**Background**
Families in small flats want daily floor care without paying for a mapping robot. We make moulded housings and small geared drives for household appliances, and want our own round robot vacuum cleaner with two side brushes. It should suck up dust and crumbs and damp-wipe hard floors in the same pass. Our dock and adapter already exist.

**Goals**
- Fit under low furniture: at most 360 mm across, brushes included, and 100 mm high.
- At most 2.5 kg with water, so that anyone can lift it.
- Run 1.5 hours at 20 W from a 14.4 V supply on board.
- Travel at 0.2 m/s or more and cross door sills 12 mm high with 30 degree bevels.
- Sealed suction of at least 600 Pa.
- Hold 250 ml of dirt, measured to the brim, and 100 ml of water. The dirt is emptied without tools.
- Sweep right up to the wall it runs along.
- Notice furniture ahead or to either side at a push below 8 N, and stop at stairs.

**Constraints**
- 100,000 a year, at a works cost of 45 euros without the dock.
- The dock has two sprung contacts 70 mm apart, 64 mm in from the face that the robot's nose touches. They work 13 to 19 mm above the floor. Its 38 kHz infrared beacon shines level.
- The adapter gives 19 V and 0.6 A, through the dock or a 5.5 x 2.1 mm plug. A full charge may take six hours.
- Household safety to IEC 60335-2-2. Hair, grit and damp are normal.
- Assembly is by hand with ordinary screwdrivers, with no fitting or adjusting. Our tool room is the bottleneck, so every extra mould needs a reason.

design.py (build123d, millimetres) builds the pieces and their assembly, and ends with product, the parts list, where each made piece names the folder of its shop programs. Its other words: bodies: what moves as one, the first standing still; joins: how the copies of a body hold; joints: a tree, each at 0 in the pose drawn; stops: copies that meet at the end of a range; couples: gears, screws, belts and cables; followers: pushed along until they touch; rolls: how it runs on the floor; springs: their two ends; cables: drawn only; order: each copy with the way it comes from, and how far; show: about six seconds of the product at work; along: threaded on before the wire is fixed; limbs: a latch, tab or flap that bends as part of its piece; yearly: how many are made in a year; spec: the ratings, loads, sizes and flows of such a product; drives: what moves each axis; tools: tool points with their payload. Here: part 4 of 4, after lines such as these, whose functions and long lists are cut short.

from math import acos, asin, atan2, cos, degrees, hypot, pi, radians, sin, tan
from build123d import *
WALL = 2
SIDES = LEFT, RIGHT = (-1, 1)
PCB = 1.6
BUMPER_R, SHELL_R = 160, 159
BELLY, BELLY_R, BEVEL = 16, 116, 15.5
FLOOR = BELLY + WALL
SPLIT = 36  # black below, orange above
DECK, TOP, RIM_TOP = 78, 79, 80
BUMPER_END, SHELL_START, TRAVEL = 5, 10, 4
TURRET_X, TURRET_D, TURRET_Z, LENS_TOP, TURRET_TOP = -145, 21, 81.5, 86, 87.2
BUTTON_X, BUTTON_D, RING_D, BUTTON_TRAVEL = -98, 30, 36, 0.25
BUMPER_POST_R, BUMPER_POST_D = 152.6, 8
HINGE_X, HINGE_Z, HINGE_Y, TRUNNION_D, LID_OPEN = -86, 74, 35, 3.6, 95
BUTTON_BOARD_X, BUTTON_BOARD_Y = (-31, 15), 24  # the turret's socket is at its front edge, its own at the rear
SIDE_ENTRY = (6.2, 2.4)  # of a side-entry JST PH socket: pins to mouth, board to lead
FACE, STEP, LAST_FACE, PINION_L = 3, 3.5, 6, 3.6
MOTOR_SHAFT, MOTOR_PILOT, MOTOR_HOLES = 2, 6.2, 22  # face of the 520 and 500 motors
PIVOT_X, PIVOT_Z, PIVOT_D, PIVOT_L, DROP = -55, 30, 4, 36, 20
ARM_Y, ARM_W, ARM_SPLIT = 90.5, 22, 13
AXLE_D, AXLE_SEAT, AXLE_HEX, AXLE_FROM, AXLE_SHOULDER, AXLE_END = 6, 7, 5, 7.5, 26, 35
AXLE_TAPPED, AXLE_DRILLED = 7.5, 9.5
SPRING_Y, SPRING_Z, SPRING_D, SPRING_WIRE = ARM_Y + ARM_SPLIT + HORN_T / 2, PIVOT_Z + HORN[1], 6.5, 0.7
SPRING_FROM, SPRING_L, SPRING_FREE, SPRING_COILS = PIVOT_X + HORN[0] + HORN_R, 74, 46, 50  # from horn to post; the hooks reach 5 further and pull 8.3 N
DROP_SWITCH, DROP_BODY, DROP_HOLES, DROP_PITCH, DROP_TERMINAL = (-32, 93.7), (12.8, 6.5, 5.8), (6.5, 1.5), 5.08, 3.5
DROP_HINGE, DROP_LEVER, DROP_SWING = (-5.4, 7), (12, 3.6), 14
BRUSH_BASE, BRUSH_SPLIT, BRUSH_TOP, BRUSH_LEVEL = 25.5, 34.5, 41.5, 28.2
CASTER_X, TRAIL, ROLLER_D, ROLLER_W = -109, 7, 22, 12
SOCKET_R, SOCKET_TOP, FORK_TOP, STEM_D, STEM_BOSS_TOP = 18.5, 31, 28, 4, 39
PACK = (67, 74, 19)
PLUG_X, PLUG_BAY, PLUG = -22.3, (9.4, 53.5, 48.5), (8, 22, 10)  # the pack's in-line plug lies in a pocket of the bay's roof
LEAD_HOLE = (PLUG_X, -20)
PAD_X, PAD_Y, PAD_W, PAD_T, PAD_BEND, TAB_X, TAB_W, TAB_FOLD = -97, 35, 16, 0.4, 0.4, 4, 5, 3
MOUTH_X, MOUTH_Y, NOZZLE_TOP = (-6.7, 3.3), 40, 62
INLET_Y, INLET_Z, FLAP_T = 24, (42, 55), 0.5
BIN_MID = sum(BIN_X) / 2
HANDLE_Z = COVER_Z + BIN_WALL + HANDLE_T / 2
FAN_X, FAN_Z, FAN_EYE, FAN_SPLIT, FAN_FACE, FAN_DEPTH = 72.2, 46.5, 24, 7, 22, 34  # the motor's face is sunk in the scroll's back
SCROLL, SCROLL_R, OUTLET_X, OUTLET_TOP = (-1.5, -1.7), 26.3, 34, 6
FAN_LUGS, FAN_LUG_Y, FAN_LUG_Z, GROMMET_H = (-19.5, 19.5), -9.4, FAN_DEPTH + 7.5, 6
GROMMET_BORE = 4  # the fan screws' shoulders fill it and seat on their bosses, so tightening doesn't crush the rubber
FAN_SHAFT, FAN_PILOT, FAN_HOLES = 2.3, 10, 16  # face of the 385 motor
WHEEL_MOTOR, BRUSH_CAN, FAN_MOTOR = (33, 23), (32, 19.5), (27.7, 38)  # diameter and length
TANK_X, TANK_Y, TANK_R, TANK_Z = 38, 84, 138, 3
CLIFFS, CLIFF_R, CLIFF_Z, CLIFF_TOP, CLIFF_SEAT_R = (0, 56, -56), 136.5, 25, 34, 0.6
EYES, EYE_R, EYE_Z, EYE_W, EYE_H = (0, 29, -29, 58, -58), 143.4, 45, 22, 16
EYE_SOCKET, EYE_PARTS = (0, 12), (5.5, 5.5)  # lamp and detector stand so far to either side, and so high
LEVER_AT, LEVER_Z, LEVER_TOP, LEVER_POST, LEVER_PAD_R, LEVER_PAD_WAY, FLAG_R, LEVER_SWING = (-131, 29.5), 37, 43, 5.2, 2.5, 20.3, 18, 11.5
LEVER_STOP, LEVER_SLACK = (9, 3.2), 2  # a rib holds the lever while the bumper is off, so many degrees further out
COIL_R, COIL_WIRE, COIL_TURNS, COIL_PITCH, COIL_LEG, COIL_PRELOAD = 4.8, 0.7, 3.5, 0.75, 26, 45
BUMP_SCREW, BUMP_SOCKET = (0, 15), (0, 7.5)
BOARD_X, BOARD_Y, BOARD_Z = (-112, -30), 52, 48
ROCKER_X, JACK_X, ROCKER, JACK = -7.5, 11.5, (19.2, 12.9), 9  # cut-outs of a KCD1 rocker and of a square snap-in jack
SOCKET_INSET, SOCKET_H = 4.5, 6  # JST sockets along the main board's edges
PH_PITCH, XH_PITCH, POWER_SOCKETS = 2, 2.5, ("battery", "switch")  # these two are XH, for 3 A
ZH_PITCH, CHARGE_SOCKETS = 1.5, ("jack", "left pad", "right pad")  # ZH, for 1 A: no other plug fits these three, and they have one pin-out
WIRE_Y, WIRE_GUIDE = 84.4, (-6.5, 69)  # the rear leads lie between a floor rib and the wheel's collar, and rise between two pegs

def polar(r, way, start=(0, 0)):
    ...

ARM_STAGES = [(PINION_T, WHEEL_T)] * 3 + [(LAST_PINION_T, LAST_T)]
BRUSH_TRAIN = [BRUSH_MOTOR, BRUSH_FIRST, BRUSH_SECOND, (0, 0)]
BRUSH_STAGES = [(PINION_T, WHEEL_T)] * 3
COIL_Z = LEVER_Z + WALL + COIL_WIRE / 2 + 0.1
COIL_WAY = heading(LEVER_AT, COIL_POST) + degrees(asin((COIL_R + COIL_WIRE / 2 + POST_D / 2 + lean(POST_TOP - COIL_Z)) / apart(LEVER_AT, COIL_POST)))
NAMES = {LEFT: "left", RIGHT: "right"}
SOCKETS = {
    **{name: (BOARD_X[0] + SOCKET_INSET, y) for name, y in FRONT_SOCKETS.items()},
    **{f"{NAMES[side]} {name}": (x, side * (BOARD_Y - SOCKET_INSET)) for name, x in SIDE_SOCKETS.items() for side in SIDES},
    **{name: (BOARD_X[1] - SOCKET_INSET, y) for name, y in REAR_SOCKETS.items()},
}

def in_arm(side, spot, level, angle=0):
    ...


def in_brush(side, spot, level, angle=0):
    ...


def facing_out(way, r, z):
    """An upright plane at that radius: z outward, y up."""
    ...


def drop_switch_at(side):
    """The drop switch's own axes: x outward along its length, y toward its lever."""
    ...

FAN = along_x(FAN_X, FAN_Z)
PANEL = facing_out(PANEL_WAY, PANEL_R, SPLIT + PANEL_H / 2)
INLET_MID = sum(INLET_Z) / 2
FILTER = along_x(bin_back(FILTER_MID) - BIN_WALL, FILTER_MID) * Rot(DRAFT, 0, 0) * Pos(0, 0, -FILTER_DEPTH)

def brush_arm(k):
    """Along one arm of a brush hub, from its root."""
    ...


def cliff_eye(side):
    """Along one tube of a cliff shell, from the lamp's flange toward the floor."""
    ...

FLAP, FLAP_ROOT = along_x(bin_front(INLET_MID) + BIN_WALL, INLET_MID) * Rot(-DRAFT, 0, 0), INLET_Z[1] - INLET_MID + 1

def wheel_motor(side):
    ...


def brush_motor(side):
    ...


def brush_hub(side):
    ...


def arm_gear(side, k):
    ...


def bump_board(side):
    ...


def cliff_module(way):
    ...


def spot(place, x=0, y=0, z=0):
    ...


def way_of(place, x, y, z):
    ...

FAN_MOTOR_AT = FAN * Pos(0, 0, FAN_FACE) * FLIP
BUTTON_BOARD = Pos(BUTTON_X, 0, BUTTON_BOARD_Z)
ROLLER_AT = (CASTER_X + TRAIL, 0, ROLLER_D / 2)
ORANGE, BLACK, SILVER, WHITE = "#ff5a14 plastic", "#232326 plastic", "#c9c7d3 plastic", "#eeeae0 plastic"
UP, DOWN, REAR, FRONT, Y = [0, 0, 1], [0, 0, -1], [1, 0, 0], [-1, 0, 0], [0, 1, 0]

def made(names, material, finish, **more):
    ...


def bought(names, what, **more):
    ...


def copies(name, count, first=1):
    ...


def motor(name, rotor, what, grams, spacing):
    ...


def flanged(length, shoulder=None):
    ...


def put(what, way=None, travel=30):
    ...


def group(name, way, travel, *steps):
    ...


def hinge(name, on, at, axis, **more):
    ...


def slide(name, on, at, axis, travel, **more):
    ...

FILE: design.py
def side_mechanism(side):
    """Bodies, joints, gearing and order of assembly of one side's wheel module, brush drive and bumper lever."""
    s, n, out, inward = NAMES[side], 1 if side == LEFT else 2, [0, side, 0], [0, -side, 0]
    case, cover, housing, top, base, lever = (f"{s.title()} {name}-1" for name in ("gear case", "gear cover", "wheel housing", "brush case", "brush base", "lever"))
    one = lambda name, skip=0: f"{name}-{n + skip}"
    some = lambda name, count, skip=0: copies(name, count, skip + (n - 1) * count + 1)
    wheel_gears = [one(name) for name in ("Pinion", "First gear", "Second gear", "Third gear", "Wheel gear")]
    brush_gears = [one("Pinion", 2), one("First gear", 2), one("Second gear", 2), one("Brush gear")]
    wheel_train = [f"{s} wheel rotor", *(f"{s} wheel gear {k}" for k in (1, 2, 3)), f"{s} wheel"]
    brush_train = [f"{s} brush rotor", *(f"{s} brush gear {k}" for k in (1, 2)), f"{s} brush"]
    arm, pins, bushes, brush_pins, tufts = f"{s} arm", some("Gear pin", 3), some("Axle bush", 2), [*some("Brush pin", 2), one("Brush spindle")], some("Tuft", 3)
    bodies = {name: [gear] for name, gear in zip(wheel_train + brush_train, wheel_gears + brush_gears)}
    bodies[wheel_train[0]] += [one("Wheel rotor")]
    bodies[wheel_train[-1]] += [one("Axle"), one("Hub"), one("Tyre"), one("Axle screw")]
    bodies[brush_train[0]] += [one("Brush rotor")]
    bodies[brush_train[-1]] += [one("Brush hub"), one("Hub screw"), *tufts]  # the hexagon carries the torque, not the screw
    bodies[arm] = [case, cover, one("Wheel motor"), *some("Case screw", 3), *some("Motor screw", 2), *pins, *bushes]
    bodies[f"{s} lever"], bodies[f"{s} drop plunger"] = [lever], [one("Drop plunger")]
    lever_at = (LEVER_AT[0], side * LEVER_AT[1])
    leg = lambda turn, z: [*polar(12.5, side * COIL_WAY, polar(COIL_R, side * (COIL_WAY + turn), lever_at)), z]
    return dict(
        bodies=bodies,
        joints=[
            hinge(arm, "frame", spot(in_arm(side, (0, 0), ARM_W / 2)), Y, range=[0, DROP], lifted=True),
            *[hinge(name, arm, spot(arm_gear(side, k), z=FACE / 2), [0, -1, 0]) for k, name in enumerate(wheel_train)],
            *[hinge(name, "frame", spot(in_brush(side, at, BRUSH_LEVEL)), [0, 0, side]) for name, at in zip(brush_train, BRUSH_TRAIN)],
            hinge(f"{s} lever", "frame", (*lever_at, LEVER_Z + WALL), [0, 0, -side], range=[-LEVER_SLACK, LEVER_SWING]),
            hinge(f"{s} drop plunger", "frame", spot(drop_switch_at(side), *DROP_HINGE), [0, 0, -side], range=[0, DROP_SWING]),
        ],
        couples=[
            {"follows": train[k], "drive": train[k + 1], "ratio": -big / small, "between": gears[k:k + 2]}
            for train, gears, stages in ((wheel_train, wheel_gears, ARM_STAGES), (brush_train, brush_gears, BRUSH_STAGES))
            for k, (small, big) in reversed(list(enumerate(stages)))
        ],
        followers=[{"joint": f"{s} lever", "between": [lever, "Bumper-1"], "toward": -1}, {"joint": f"{s} drop plunger", "between": [one("Drop plunger"), case], "toward": -1}],
        stops=[{"joint": arm, "at": 0, "between": [case, housing]}, {"joint": arm, "at": DROP, "between": [case, "Chassis-1"]},
               {"joint": f"{s} lever", "at": -LEVER_SLACK, "between": [lever, "Chassis-1"]}],
        springs=[
            {"copy": one("Wheel spring"), "from": [arm, [SPRING_FROM, side * SPRING_Y, SPRING_Z]], "to": ["frame", [SPRING_FROM + SPRING_L, side * SPRING_Y, SPRING_Z]]},
            {"copy": one("Lever spring"), "from": ["frame", leg(-90, COIL_Z + 1.3)], "to": [f"{s} lever", leg(90, COIL_Z + 1.3)]},
        ],
        drives=[
            {"joint": wheel_train[-1], "by": [one("Wheel motor"), one("Wheel rotor")], "rated": 0.25, "peak": 0.55, "speed": 430, "brake": False},
            {"joint": brush_train[-1], "by": [one("Brush motor"), one("Brush rotor")], "rated": 0.05, "peak": 0.2, "speed": 750, "brake": False},
        ],
        joins=[
            # Pins and bushes are also shut in at both ends; motor shafts and axles are knurled.
            *[[pin, half, "press"] for pin in pins for half in (case, cover)], [bushes[0], case, "press"], [bushes[1], cover, "press"],
            [wheel_gears[0], one("Wheel rotor"), "press"], [wheel_gears[-1], one("Axle"), "press"], [one("Tyre"), one("Hub"), "press"],
            *[[pin, top, "press"] for pin in brush_pins], *[[pin, base, "press"] for pin in brush_pins[:2]], [one("Brush bush"), base, "press"],
            [brush_gears[0], one("Brush rotor"), "press"], *[[one("Brush hub"), t, "overmould"] for t in tufts],
            [one("Light gate"), one("Bump board"), "solder"], [one("Handle pin"), "Bin handle-1", "press"],
            [one("Charging pad"), "Chassis-1", "stake"],  # its two tabs are folded over
            [one("Cloth fastener"), "Tank-1", "glue"], [one("Cloth fastener"), "Wiping cloth-1", "sew"],  # the cloth peels off between the tape's two halves
        ],
        order=[
            *group(arm, UP, 90,
                   put(case), put([one("Wheel motor"), one("Wheel rotor")], inward), put(some("Motor screw", 2), out), put(wheel_gears[0], out), put(pins, out), put(bushes[0], out),
                   *[put(gear, out) for gear in wheel_gears[1:4]],
                   group(f"{s} axle", out, 30, put(one("Axle")), put(wheel_gears[-1], out)),
                   group(f"{s} cover", out, 35, put(cover), put(bushes[1], inward)), put(some("Case screw", 3), out),
                   group(f"{s} wheel", out, 25, put(one("Hub")), put(one("Tyre"), out)), put(one("Axle screw"), out), put(one("Pivot pin"), inward, 50)),
            *group(f"{s} housing", UP, 60, put(housing), put([one("Drop switch"), one("Drop plunger")], UP)),
            put(some("Housing screw", 3), UP, 50), put(one("Wheel spring"), UP),
            *group(f"{s} brush drive", UP, 70,
                   put(top), put([one("Brush motor"), one("Brush rotor")], UP), put(some("Motor screw", 2, 4), DOWN), put(brush_gears[0], DOWN), put(brush_pins, DOWN),
                   *[put(gear, DOWN) for gear in brush_gears[1:]],
                   group(f"{s} brush base", DOWN, 30, put(base), put(one("Felt washer"), UP), put(one("Brush bush"), UP))),
            put(some("Brush screw", 3), UP, 50),
            *group(f"{s} bump board", UP, 50, put(one("Bump board")), put(one("Light gate"), UP)), put(one("Bump screw"), UP, 50),
            put(lever, UP, 50), put(one("Lever spring"), UP, 40), put(one("Lever screw"), UP, 40),
        ],
        last=[
            # the tufts lie in the mould when the hub is made
            *group(f"{s} brush", DOWN, 20, put(one("Brush hub")), *[put(t, way_of(brush_hub(side) * brush_arm(k), 0, 0, 1), 20) for k, t in enumerate(tufts)]),
            put(one("Hub screw"), DOWN),
        ],
    )


HALVES = [side_mechanism(side) for side in SIDES]


def from_both(key):
    return [item for half in HALVES for item in half[key]]


def cores(d, colours, start, way, across, between, end, into, row, body="frame"):
    """Cores side by side from a device into a socket, through the points between.
    across, row: from one terminal to the next in the order of the colours, at the device and at the socket.
    Where the two rows would meet the wrong way round, the lead makes half a twist on its way."""
    colours, row, points = colours.split(), Vector(row), [Vector(*p) for p in (start, *between, end)]
    ways = [Vector(way), *[((b - a).normalized() + (c - b).normalized()).normalized() for a, b, c in zip(points, points[1:], points[2:])], Vector(into)]
    steps = [Vector(across)]
    for w in ways[1:-1]:
        steps.append((steps[-1] - w * steps[-1].dot(w)).normalized() * (d + 0.1))
    if row.dot(steps[-1]) < 0:
        twist, spans = steps[-1].get_signed_angle(row, ways[-2]), [(b - a).length for a, b in zip(points, points[1:])]
        steps = [step.rotate(Axis((0, 0, 0), w), twist * sum(spans[:k]) / sum(spans)) for k, (step, w) in enumerate(zip(steps, ways))]
    steps.append(row)
    short = lambda vector: [round(v, 2) for v in vector]
    core = lambda off: [[body if k == 0 else "frame", short(p + step * off), short(w)] for k, (p, w, step) in enumerate(zip(points, ways, steps))]
    return [{"d": d, "finish": f"{colour} plastic", "through": core(k - (len(colours) - 1) / 2)} for k, colour in enumerate(colours)]


def lead(d, colours, start, way, across, between, socket, body="frame", pin=0):
    """A lead to a socket of the main board, its colours in the order of the pins. pin: how many pitches from the socket's middle it ends."""
    x, y = SOCKETS[socket]
    pitch = XH_PITCH if socket in POWER_SOCKETS else ZH_PITCH if socket in CHARGE_SOCKETS else PH_PITCH
    row = Vector(REAR if abs(y) == BOARD_Y - SOCKET_INSET else Y) * pitch
    return cores(d, colours, start, way, across, between, tuple(Vector(x, y, BOARD_Z + PCB + SOCKET_H) + row * pin), DOWN, row, body)


def plug(place, x, y, z, way, across=(PH_PITCH, 0, 0)):
    """Where a lead leaves a placed device, which way, and how its terminals stand."""
    return spot(place, x, y, z), way_of(place, *way), way_of(place, *across)


def eye_lead(way, between, socket):
    return lead(0.9, "red yellow black", *plug(facing_out(way, EYE_R, EYE_Z), *EYE_SOCKET, -SOCKET_H, DOWN, (-PH_PITCH, 0, 0)), between, socket)


def cliff_leads(way, between, socket):
    """Lamp and detector share the socket's middle pin."""
    return [core for k, colours in zip(SIDES, ("orange black", "black green")) for core in lead(
        0.9, colours, *plug(cliff_module(way) * cliff_eye(k), 0, 0, -4, DOWN, (-k * 2.5, 0, 0)), [(x, y, z + k) for x, y, z in between], socket, pin=k / 2)]


def floor_run(side, z):
    """Forward along the floor, under the wheel arm's swing, and in between the two pegs."""
    return [*[(x, side * WIRE_Y, z) for x in (74, 62, 12, 1)], (WIRE_GUIDE[0] + 1, side * (WIRE_Y - 6), z), (WIRE_GUIDE[0], side * WIRE_GUIDE[1], z + 2)]


def side_leads(side):
    s, n = NAMES[side], 0 if side == LEFT else 1
    at = lambda *points: [(x, side * y, z) for x, y, z in points]
    return [
        *lead(1.1, "black red yellow white blue", *plug(wheel_motor(side), 0, 10, -WHEEL_MOTOR[1] - 7, DOWN), at((-33, 54.5, 59), (-38, 52, 67), (-48, 49, 66.5)), f"{s} wheel", f"{s} arm", 0.5),
        *lead(0.9, "green black", *plug(drop_switch_at(side), 0, -DROP_TERMINAL, 0, (0, -1, 0), (2 * DROP_PITCH, 0, 0)), at((-17, 85, 67), (-24, 72, 67), (-41, 61, 67), (-53, 52, 64)), f"{s} wheel", pin=-2),
        *lead(1.2, "red black" if side == LEFT else "black red", *plug(brush_motor(side), 0, 0, -BRUSH_CAN[1] - 3, DOWN, (side * (BRUSH_CAN[0] - 8), 0, 0)), at((-84, 61, 70), (-73, 52, 64)), f"{s} brush"),
        *eye_lead(EYES[1 + n], at((-114, 58, 60), (-106, 50.5, 63)), f"{s} inner eye"),
        *eye_lead(EYES[3 + n], at((-71, 100, 61), (-75, 70, 64), (-84, 54, 64)), f"{s} outer eye"),
        *cliff_leads(CLIFFS[1 + n], at((-74, 103, 52), (-72, 74, 58), (-76, 54, 63.5)), f"{s} cliff"),
        *lead(0.9, "red blue black", *plug(bump_board(side), *BUMP_SOCKET, PCB + SOCKET_H, UP, (-PH_PITCH, 0, 0)), at((-117, 39.5, 44), (-119.5, 42, 56), (-113.5, 42, 62)), f"{s} bump"),
        *lead(1.1, "red" if side == LEFT else "black", (PAD_X + TAB_X, side * (PAD_Y - PAD_W / 2 - TAB_FOLD / 2), FLOOR + PAD_T), UP, Y,
              at((-94, 24, 36), (-103, 21, 42.5), (-115, 21, 44), (-120, 23, 55), (-114, 24.5, 62)), f"{s} pad", pin=side / 2),
    ]


# Supply: the 4S pack gives 14.4 V (12 to 16.8), 3 A at most, through the fuse and the master switch, which cuts every drive.
# 14.4 V: wheel motors (H-bridges that chop at 0.49 A), brush motors (low-side switches, pulsed to 12 V and cut at 0.4 A through
# their shunts) and fan (low-side switch, held to 1.7 A through its shunt, and cut if it stays over 1.2 A; it runs at 0.9 A). These
# limits give the drives' peaks, and spare the gears in a jam. With plus on red, fan and brush motors turn clockwise, seen from
# the shaft's end. The right brush motor has its plus on the black lead, so both brushes sweep inward.
# 3.3 V, 0.3 A from the step-down converter, which either the pack or the 19 V input feeds, so a flat pack is woken: controller,
# Hall encoders and drop switches (in the wheel plugs), the loads of all detectors, button board and, through it, turret receiver.
# Pulsed 3.3 V: the lamps of three cliff modules and five proximity boards, and two light gates, each on its own lead.
# 19 V, 0.6 A from the jack or the two pads feeds the charger chip, which holds 0.53 A and 16.8 V by itself. Their three sockets
# have plus on pin 1 and ground on pin 2; the left pad's plug has its core in way 1, the right pad's in way 2, so any may go in any.
CABLES = [
    *lead(1.6, "red white black", (PLUG_X, -PLUG[1] / 2, FLOOR + PACK[2] + PLUG[2] / 2), (0, -1, 0), (0, 0, XH_PITCH), [(*LEAD_HOLE, 49), (*LEAD_HOLE, 56), (PLUG_X - 6, LEAD_HOLE[1], 63)], "battery"),
    *lead(1.4, "red black", *plug(FAN_MOTOR_AT, 0, 0, -FAN_MOTOR[1] - 3, DOWN, (FAN_MOTOR[0] - 8, 0, 0)),
          [(144, -17, 52), (128, -33, 46), (102, -58, 35), (86, -82, 28), *floor_run(LEFT, 21), (-7, -58, 42), (-12, -49, 59), (-27, -44, 63)], "fan"),
    *lead(1.6, "red brown", *plug(PANEL, ROCKER_X, 0, WALL - 17, DOWN, (7, 0, 0)), [(93, 84, 38), *floor_run(RIGHT, 24.5), (-6, 59, 44), (-12, 50, 60), (-27, 44, 64)], "switch"),
    *lead(1.1, "red black", *plug(PANEL, JACK_X, 0, WALL - 13, DOWN, (0, -4, 0)), [(85, 96, 37), *floor_run(RIGHT, 21), (-8, 56, 40), (-15, 45, 58), (-22, 33, 65), (-30, 24, 64)], "jack"),
    *eye_lead(EYES[0], [(-125, -2, 59), (-113, -5, 61.5)], "eye 1"),
    *cliff_leads(CLIFFS[0], [(-128, -7, 50), (-114, -14, 61.5)], "front cliff"),
    # Both are plugged in before their cover is put on: the turret's lead has a loop of 110 mm, the button board's one of 135 mm.
    *cores(0.9, "red white black", (TURRET_X, 0, TURRET_Z - 4), DOWN, (-PH_PITCH, 0, 0), [(-138, 11, 69.5), (-134, 31, 69), (-127, 43, 66), (-125, 31, 60), (-134, 17, 63), (-138, 5, 67)],
           spot(BUTTON_BOARD, BUTTON_BOARD_X[0], 0, PCB + SIDE_ENTRY[1]), REAR, (0, -PH_PITCH, 0), "bumper"),
    *lead(0.9, "red blue white yellow black", *plug(BUTTON_BOARD, BUTTON_BOARD_X[1], 0, PCB + SIDE_ENTRY[1], REAR, (0, PH_PITCH, 0)),
          [(-68, -7, 66.5), (-51, -13, 64), (-40, 2, 63), (-52, 16, 62.5), (-76, 13, 61), (-101, 10, 61.5)], "button"),
    *side_leads(LEFT), *side_leads(RIGHT),
]

CLIFF_PARTS = [(f"Cliff shell-{2 * k + 1}", f"Cliff shell-{2 * k + 2}", f"Cliff emitter-{k + 1}", f"Cliff detector-{k + 1}", way_of(cliff_module(way), 0, 0, -1)) for k, way in enumerate(CLIFFS)]
PANEL_OUT = way_of(PANEL, 0, 0, 1)

product = {
    "name": "Robot vacuum cleaner",
    "yearly": 100000,
    "pieces": {
        **made("Top shell, Bumper, Lid, Bin handle, Filter frame", "ABS", ORANGE),
        **made("Hinge cap", "PA6-GF30", ORANGE),
        **made("Chassis, Battery door", "ABS V0", BLACK),
        **made("Retainer, Switch panel, Nozzle, Mouth guard, Left wheel housing, Right wheel housing, Hub, Cliff shell, Fan cover, Fan case, Turret cap", "ABS", BLACK),
        **made("Left brush case, Right brush case, Left brush base, Right brush base, Tank, Tank lid", "ABS", "#3a3c42 plastic"),
        **made("Left gear case, Right gear case, Left gear cover, Right gear cover", "PA6-GF30", BLACK),
        **made("Top plate, Lid skin, Button", "PC", SILVER),
        **made("Window", "PC", "#0c0a0c plastic"),
        **made("Turret lens, Cliff lens, Bin, Bin cover", "PC", "clear"),
        **made("Impeller, Impeller shroud", "ABS", WHITE),
        **made("First gear, Third gear, Brush gear", "acetal (POM)", WHITE),
        **made("Pinion, Second gear, Wheel gear", "PA6", WHITE),
        **made("Left lever, Right lever, Caster fork", "acetal (POM)", BLACK),
        **made("Brush hub, Caster roller", "PA6", BLACK),
        **made("Axle", "cold-heading steel C10C", "nickel", threads=[{"male": False, "d": 3, "pitch": 0.5, "from": [0, 0, AXLE_END], "to": [0, 0, AXLE_END - AXLE_TAPPED]}]),
        **made("Caster stem", "cold-heading steel C10C", "zinc steel"),
        **made("Wheel spring", "spring steel", "steel"),
        **made("Lever spring", "spring steel", "steel", flexible=True),
        **made("Charging pad", "brass C260", "nickel", set=True),
        **made("Buffer strip", "rubber EPDM", "#34383e rubber"),
        **made("Tyre", "rubber NR", "black rubber"),
        **made("Scraper", "rubber EPDM", "black rubber"),
        **made("Tank plug", "silicone", "grey rubber"),
        **made("Nozzle gasket, Fan gasket, Filter gasket, Bin seal, Battery foam", "foam", "black foam"),
        **made("Felt washer, Wick", "felt", "white felt"),
        **made("Filter mesh", "fabric", "white fabric"),
        **made("Wiping cloth", "fabric", "grey fabric"),
        **made("Inlet flap", "rubber EPDM", "black rubber"),
        **made("Main board, Button board, Proximity board, Bump board", "FR4", "green plastic"),
        **motor("Wheel motor", "Wheel rotor", "DC motor 520, 14.4 V 6500 rpm 4 mNm, with knurled shaft and Hall encoder", 62, MOTOR_HOLES),
        **motor("Brush motor", "Brush rotor", "DC motor 500, 12 V 5150 rpm 2 mNm, with knurled shaft", 37, MOTOR_HOLES),
        **motor("Fan motor", "Fan rotor", "DC motor 385, 14.4 V 18000 rpm 13 W, with knurled shaft", 72, FAN_HOLES),
        **bought("Battery", "Li-ion battery pack 4S 18650, 14.4 V 2200 mAh, with protection board, thermistor and plug", finish="blue plastic", grams=200),
        **bought("Shell screw, Bumper screw, Case screw, Brush screw, Mouth screw", "TAPPING 2.6x10"),
        **bought("Housing screw, Board screw, Door screw, Hub screw", "TAPPING 2.6x8"),
        **bought("Hinge screw, Button screw, Bump screw, Scroll screw", "TAPPING 2.2x6.5"),
        **bought("Lever screw", **flanged(8)),
        **bought("Fan screw", **flanged(12, (GROMMET_BORE, GROMMET_H))),
        **bought("Motor screw", "ISO7045 M2.5x5"),  # with a thread-locking patch
        **bought("Axle screw", "ISO7045 M3x8"),  # with a thread-locking patch
        **bought("Gear pin", "ISO2338 2x20"),
        **bought("Brush pin", "ISO2338 2x14"),
        **bought("Brush spindle", "ISO 8745 half-length grooved pin 2 x 14", material="steel", finish="steel"),
        **bought("Roller pin", "hinge pin 2 x 18, knurled at one end", material="steel", finish="steel"),
        **bought("Handle pin", "hinge pin 2 x 8, knurled at one end", material="steel", finish="steel"),
        **bought("Pivot pin", "ISO2338 4x36"),
        **bought("Stem clip", "DIN6799 3.2"),
        **bought("Axle bush", "sintered bronze bush 6 x 9 x 5", material="sintered bronze", finish="bronze"),
        **bought("Brush bush", "sintered bronze bush 7 x 10 x 4", material="sintered bronze", finish="bronze"),
        **bought("Tuft", "nylon bristle tuft, 0.15 mm filaments", material="PA6", finish="#6a2491 plastic", grams=0.8, flexible=True),
        **bought("Drop switch, Drop plunger", "subminiature micro switch with hinge lever, 30 V 0.1 A", material="PA6", finish="black plastic"),
        **bought("Tact switch, Tact plunger", "tact switch 6 x 6 x 5, 12 V 50 mA", material="PA6", finish="black plastic"),
        **bought("Light gate", "slotted photo-interrupter 3.3 V", finish="black plastic", grams=0.6),
        **bought("Turret receiver", "infrared receiver 38 kHz 3.3 V", finish="black plastic", grams=0.4),
        **bought("Cliff emitter", "LED 3", finish="clear"),  # infrared, 940 nm
        **bought("Cliff detector", "phototransistor 3 mm, 940 nm", finish="black plastic", grams=0.1),
        **bought("Push latch", "push-push latch, snap-in 10 x 8", finish="black plastic", grams=1.5),
        **bought("Power switch", "SWITCH rocker", finish="black plastic"),
        **bought("Charge jack", "DC jack 5.5 x 2.1, snap-in 9 x 9, 24 V 1 A", finish="black plastic", grams=2),
        **bought("Fan grommet", "rubber grommet 4 x 6 x 9", material="rubber", finish="black rubber"),
        **bought("Pleated filter", "pleated air filter 89 x 39 x 8", material="fabric", finish="white fabric", grams=5),
        **bought("Cloth fastener", "hook-and-loop tape 16 mm, both halves", material="fabric", finish="black fabric", grams=1),
    },
    "bodies": {
        "frame": ["Chassis-1"],
        "bumper": ["Bumper-1", "Window-1", "Buffer strip-1", "Retainer-1", *copies("Bumper screw", 6), "Turret lens-1", "Turret cap-1", "Turret receiver-1"],
        "lid": ["Lid-1", "Lid skin-1"],
        "button": ["Button-1", "Tact plunger-1"],
        "caster swivel": ["Caster fork-1", "Caster stem-1", "Stem clip-1", "Roller pin-1"],
        "caster roller": ["Caster roller-1"],
        "fan": ["Fan rotor-1", "Impeller-1", "Impeller shroud-1"],
        "bin": ["Bin-1", "Bin cover-1", "Bin seal-1", "Filter frame-1", "Filter mesh-1", "Pleated filter-1", "Filter gasket-1", "Inlet flap-1"],
        "bin handle": ["Bin handle-1", *copies("Handle pin", 2)],
        **HALVES[0]["bodies"], **HALVES[1]["bodies"],
    },
    "joins": [
        ["Top plate-1", "Top shell-1", "glue"], ["Lid skin-1", "Lid-1", "glue"], ["Push latch-1", "Top shell-1", "snap"], ["Tact switch-1", "Button board-1", "solder"],
        ["Window-1", "Bumper-1", "glue"], ["Buffer strip-1", "Bumper-1", "glue"], ["Turret lens-1", "Bumper-1", "glue"], ["Turret cap-1", "Turret lens-1", "glue"], ["Turret receiver-1", "Bumper-1", "glue"],
        ["Caster stem-1", "Caster fork-1", "press"], ["Roller pin-1", "Caster fork-1", "press"], ["Battery foam-1", "Chassis-1", "glue"], ["Power switch-1", "Switch panel-1", "snap"], ["Charge jack-1", "Switch panel-1", "snap"],
        ["Nozzle gasket-1", "Nozzle-1", "glue"], ["Fan gasket-1", "Fan cover-1", "glue"], ["Impeller-1", "Fan rotor-1", "press"], ["Impeller shroud-1", "Impeller-1", "weld"],
        ["Fan grommet-3", "Chassis-1", "press"], ["Bin seal-1", "Bin cover-1", "glue"], ["Filter gasket-1", "Filter frame-1", "glue"],
        ["Bin cover-1", "Bin-1", "snap"], ["Filter mesh-1", "Pleated filter-1", "glue"], ["Pleated filter-1", "Filter frame-1", "glue"],
        ["Inlet flap-1", "Bin-1", "glue"],  # along its upper edge only
        ["Tank lid-1", "Tank-1", "weld"], ["Tank plug-1", "Tank lid-1", "press"], ["Tank-1", "Chassis-1", "snap"], *[[w, "Tank-1", "press"] for w in copies("Wick", 4)],
        *[pair for a, b, *_ in CLIFF_PARTS for pair in ([a, b, "press"], [a, "Chassis-1", "glue"], [b, "Chassis-1", "glue"])],
        *from_both("joins"),
    ],
    "joints": [
        *from_both("joints"),
        hinge("caster swivel", "frame", (CASTER_X, 0, SOCKET_TOP + 4), UP),
        hinge("caster roller", "caster swivel", ROLLER_AT, [0, -1, 0]),
        hinge("fan", "frame", spot(FAN, z=FAN_FACE), REAR),
        slide("bumper", "frame", (-BUMPER_POST_R, 0, SPLIT), REAR, TRAVEL),  # struck from the side, it also swings about its nose by under a degree
        slide("button", "frame", (BUTTON_X, 0, DECK), DOWN, BUTTON_TRAVEL),
        # The latch holds the lid shut, and lets go when it is pushed 1.5 further down; open, it leans on its stops past centre
        hinge("lid", "frame", (HINGE_X, 0, HINGE_Z), [0, -1, 0], range=[0, LID_OPEN], holds_by="hand"),
        slide("bin", "frame", (BIN_MID, 0, FLOOR), UP, 70, comes_out=True, holds_by="hand", after={"lid": LID_OPEN}),  # seated, its two gaskets grip it
        hinge("bin handle", "bin", (BIN_MID, 0, HANDLE_Z), [0, -1, 0], range=[0, 180], holds_by="hand", after={"lid": LID_OPEN}),
    ],

    "stops": [
        *from_both("stops"),
        {"joint": "bumper", "at": 0, "between": ["Retainer-1", "Chassis-1"]}, {"joint": "bumper", "at": TRAVEL, "between": ["Retainer-1", "Chassis-1"]},
        {"joint": "bin", "at": 0, "between": ["Bin-1", "Chassis-1"]},
        {"joint": "lid", "at": 0, "between": ["Lid-1", "Push latch-1"]}, {"joint": "lid", "at": LID_OPEN, "between": ["Lid-1", "Hinge cap-1"]},
    ],
    "couples": from_both("couples"),
    "followers": from_both("followers"),
    "springs": from_both("springs"),
    "limbs": [{"name": "flap", "of": "Inlet flap-1", "box": [[-INLET_Y - 4, -INLET_MID, -1], [INLET_Y + 4, FLAP_ROOT, 1]], "at": spot(FLAP, 0, FLAP_ROOT, FLAP_T / 2), "axis": [0, -1, 0], "range": [0, 60]}],
    "drives": [*from_both("drives"), {"joint": "fan", "by": ["Fan motor-1", "Fan rotor-1"], "rated": 0.005, "peak": 0.01, "speed": 108000, "brake": False}],
    "tools": [{"on": "Bin-1", "at": [BIN_MID, 0, FAN_Z], "payload_kg": 0.15}, {"on": "Tank-1", "at": [(TANK_X + TANK_R) / 2, 0, BELLY / 2], "payload_kg": 0.128}],
    "rolls": {"along": FRONT, "wheels": [["left wheel", "Tyre-1"], ["right wheel", "Tyre-2"], ["caster roller", "Caster roller-1"]]},
    "cables": CABLES,
    "order": [
        put("Chassis-1"), put(copies("Charging pad", 2), DOWN), put(copies("Cliff lens", 3), UP, 50),
        *[step for k, (a, b, emitter, detector, way) in enumerate(CLIFF_PARTS) for step in group(f"cliff module {k + 1}", UP, 50, put(a), put([emitter, detector], way, 10), put(b, way, 10))],
        *group("caster", DOWN, 50, put("Caster fork-1"), put("Caster stem-1", DOWN, 50), put("Caster roller-1", DOWN), put("Roller pin-1", Y)), put("Stem clip-1", FRONT, 10),
        *from_both("order"),
        *group("nozzle", UP, 70, put("Nozzle-1"), put("Nozzle gasket-1", REAR, 10)),
        *group("mouth", DOWN, 25, put("Mouth guard-1"), put("Scraper-1", UP)), put(copies("Mouth screw", 2), DOWN),
        put("Fan grommet-3", UP),
        *group("fan", UP, 70,
               put("Fan case-1"), put(["Fan motor-1", "Fan rotor-1"], REAR), put(copies("Motor screw", 2, 9), FRONT),
               group("impeller", FRONT, 25, put("Impeller-1"), put("Impeller shroud-1", FRONT, 15)),
               put("Fan cover-1", FRONT), put(copies("Scroll screw", 4), REAR), put("Fan gasket-1", FRONT, 15), put(copies("Fan grommet", 2), REAR, 50)),
        put(copies("Fan screw", 2), UP, 50),
        *group("panel", UP, 50, put("Switch panel-1"), put("Power switch-1", PANEL_OUT), put("Charge jack-1", PANEL_OUT)),
        put(copies("Proximity board", 5), UP), put("Main board-1", UP, 40), put(copies("Board screw", 4), UP),
        *group("bin", UP, 70,
               put("Bin-1"), {"put": ["Inlet flap-1"], "path": [[3, 0, 0], [0, 0, 40]]},
               group("filter", way_of(FILTER, 0, 1, 0), 55, put("Filter frame-1"), put("Filter mesh-1", REAR, 20), put("Pleated filter-1", REAR, 20), put("Filter gasket-1", REAR, 10)),
               group("bin cover", UP, 25, put("Bin cover-1"), put("Bin seal-1", DOWN, 20), put("Bin handle-1", UP, 15), put("Handle pin-1", Y, 9), put("Handle pin-2", [0, -1, 0], 9))),
        *group("top", UP, 80,
               put("Top shell-1"), put("Push latch-1", UP),
               group("lid", UP, 40, put("Lid-1"), put("Lid skin-1", UP, 10)), put(copies("Hinge cap", 2), UP, 15), put(copies("Hinge screw", 4), DOWN), put("Top plate-1", UP, 10), put("Button-1", DOWN, 70),
               group("button board", DOWN, 60, put("Button board-1"), put(["Tact switch-1", "Tact plunger-1"], UP, 10)), put(copies("Button screw", 3), DOWN)),
        put(copies("Shell screw", 6), DOWN, 70),
        *group("bumper", UP, 60,
               put("Bumper-1"), put("Window-1", FRONT, 60), put("Buffer strip-1", FRONT, 60), put("Turret receiver-1", UP, 15), put("Turret lens-1", UP, 15), put("Turret cap-1", UP, 10)),
        put("Retainer-1", DOWN, 60), put(copies("Bumper screw", 6), DOWN, 70),
        put("Battery foam-1", DOWN, 45), put("Battery-1", DOWN, 45), put("Battery door-1", DOWN, 25), put(copies("Door screw", 2), DOWN),
        *from_both("last"),
        *group("tank", DOWN, 30,
               put("Tank-1"), put(copies("Wick", 4), UP, 15), put("Tank lid-1", UP, 15), put("Tank plug-1", UP, 15), put(copies("Cloth fastener", 2), DOWN, 10), put("Wiping cloth-1", DOWN, 10)),
    ],
    "show": [
        {"move": {"button": BUTTON_TRAVEL}, "seconds": 0.3},
        {"move": {"button": 0, "roll": 250, "left brush": 900, "right brush": 900, "fan": 3600}, "seconds": 2, "steady": True},
        {"move": {"bumper": TRAVEL}, "seconds": 0.3},
        {"move": {"bumper": 0, "roll": 100, "caster swivel": 180, "left brush": 1440, "right brush": 1440, "fan": 5760}, "seconds": 1.2},
        {"move": {"lid": LID_OPEN}, "seconds": 1},
        {"move": {"bin handle": 90}, "seconds": 0.5},
        {"move": {"bin": 60}, "seconds": 0.9},
    ],
    "spec": {
        "size": [2 * BUMPER_R, None, TURRET_TOP],
        "grams": 2100,
        "volts": 14.4, "watts": 20, "run_hours": 1.5,
        "flows": [{"of": "air", "in": [sum(MOUTH_X) / 2, 0, FLOOR], "out": spot(FAN, OUTLET_X - 2, OUTLET_TOP - 10, FAN_DEPTH / 2), "open": {"flap": 60}}],
    },
}
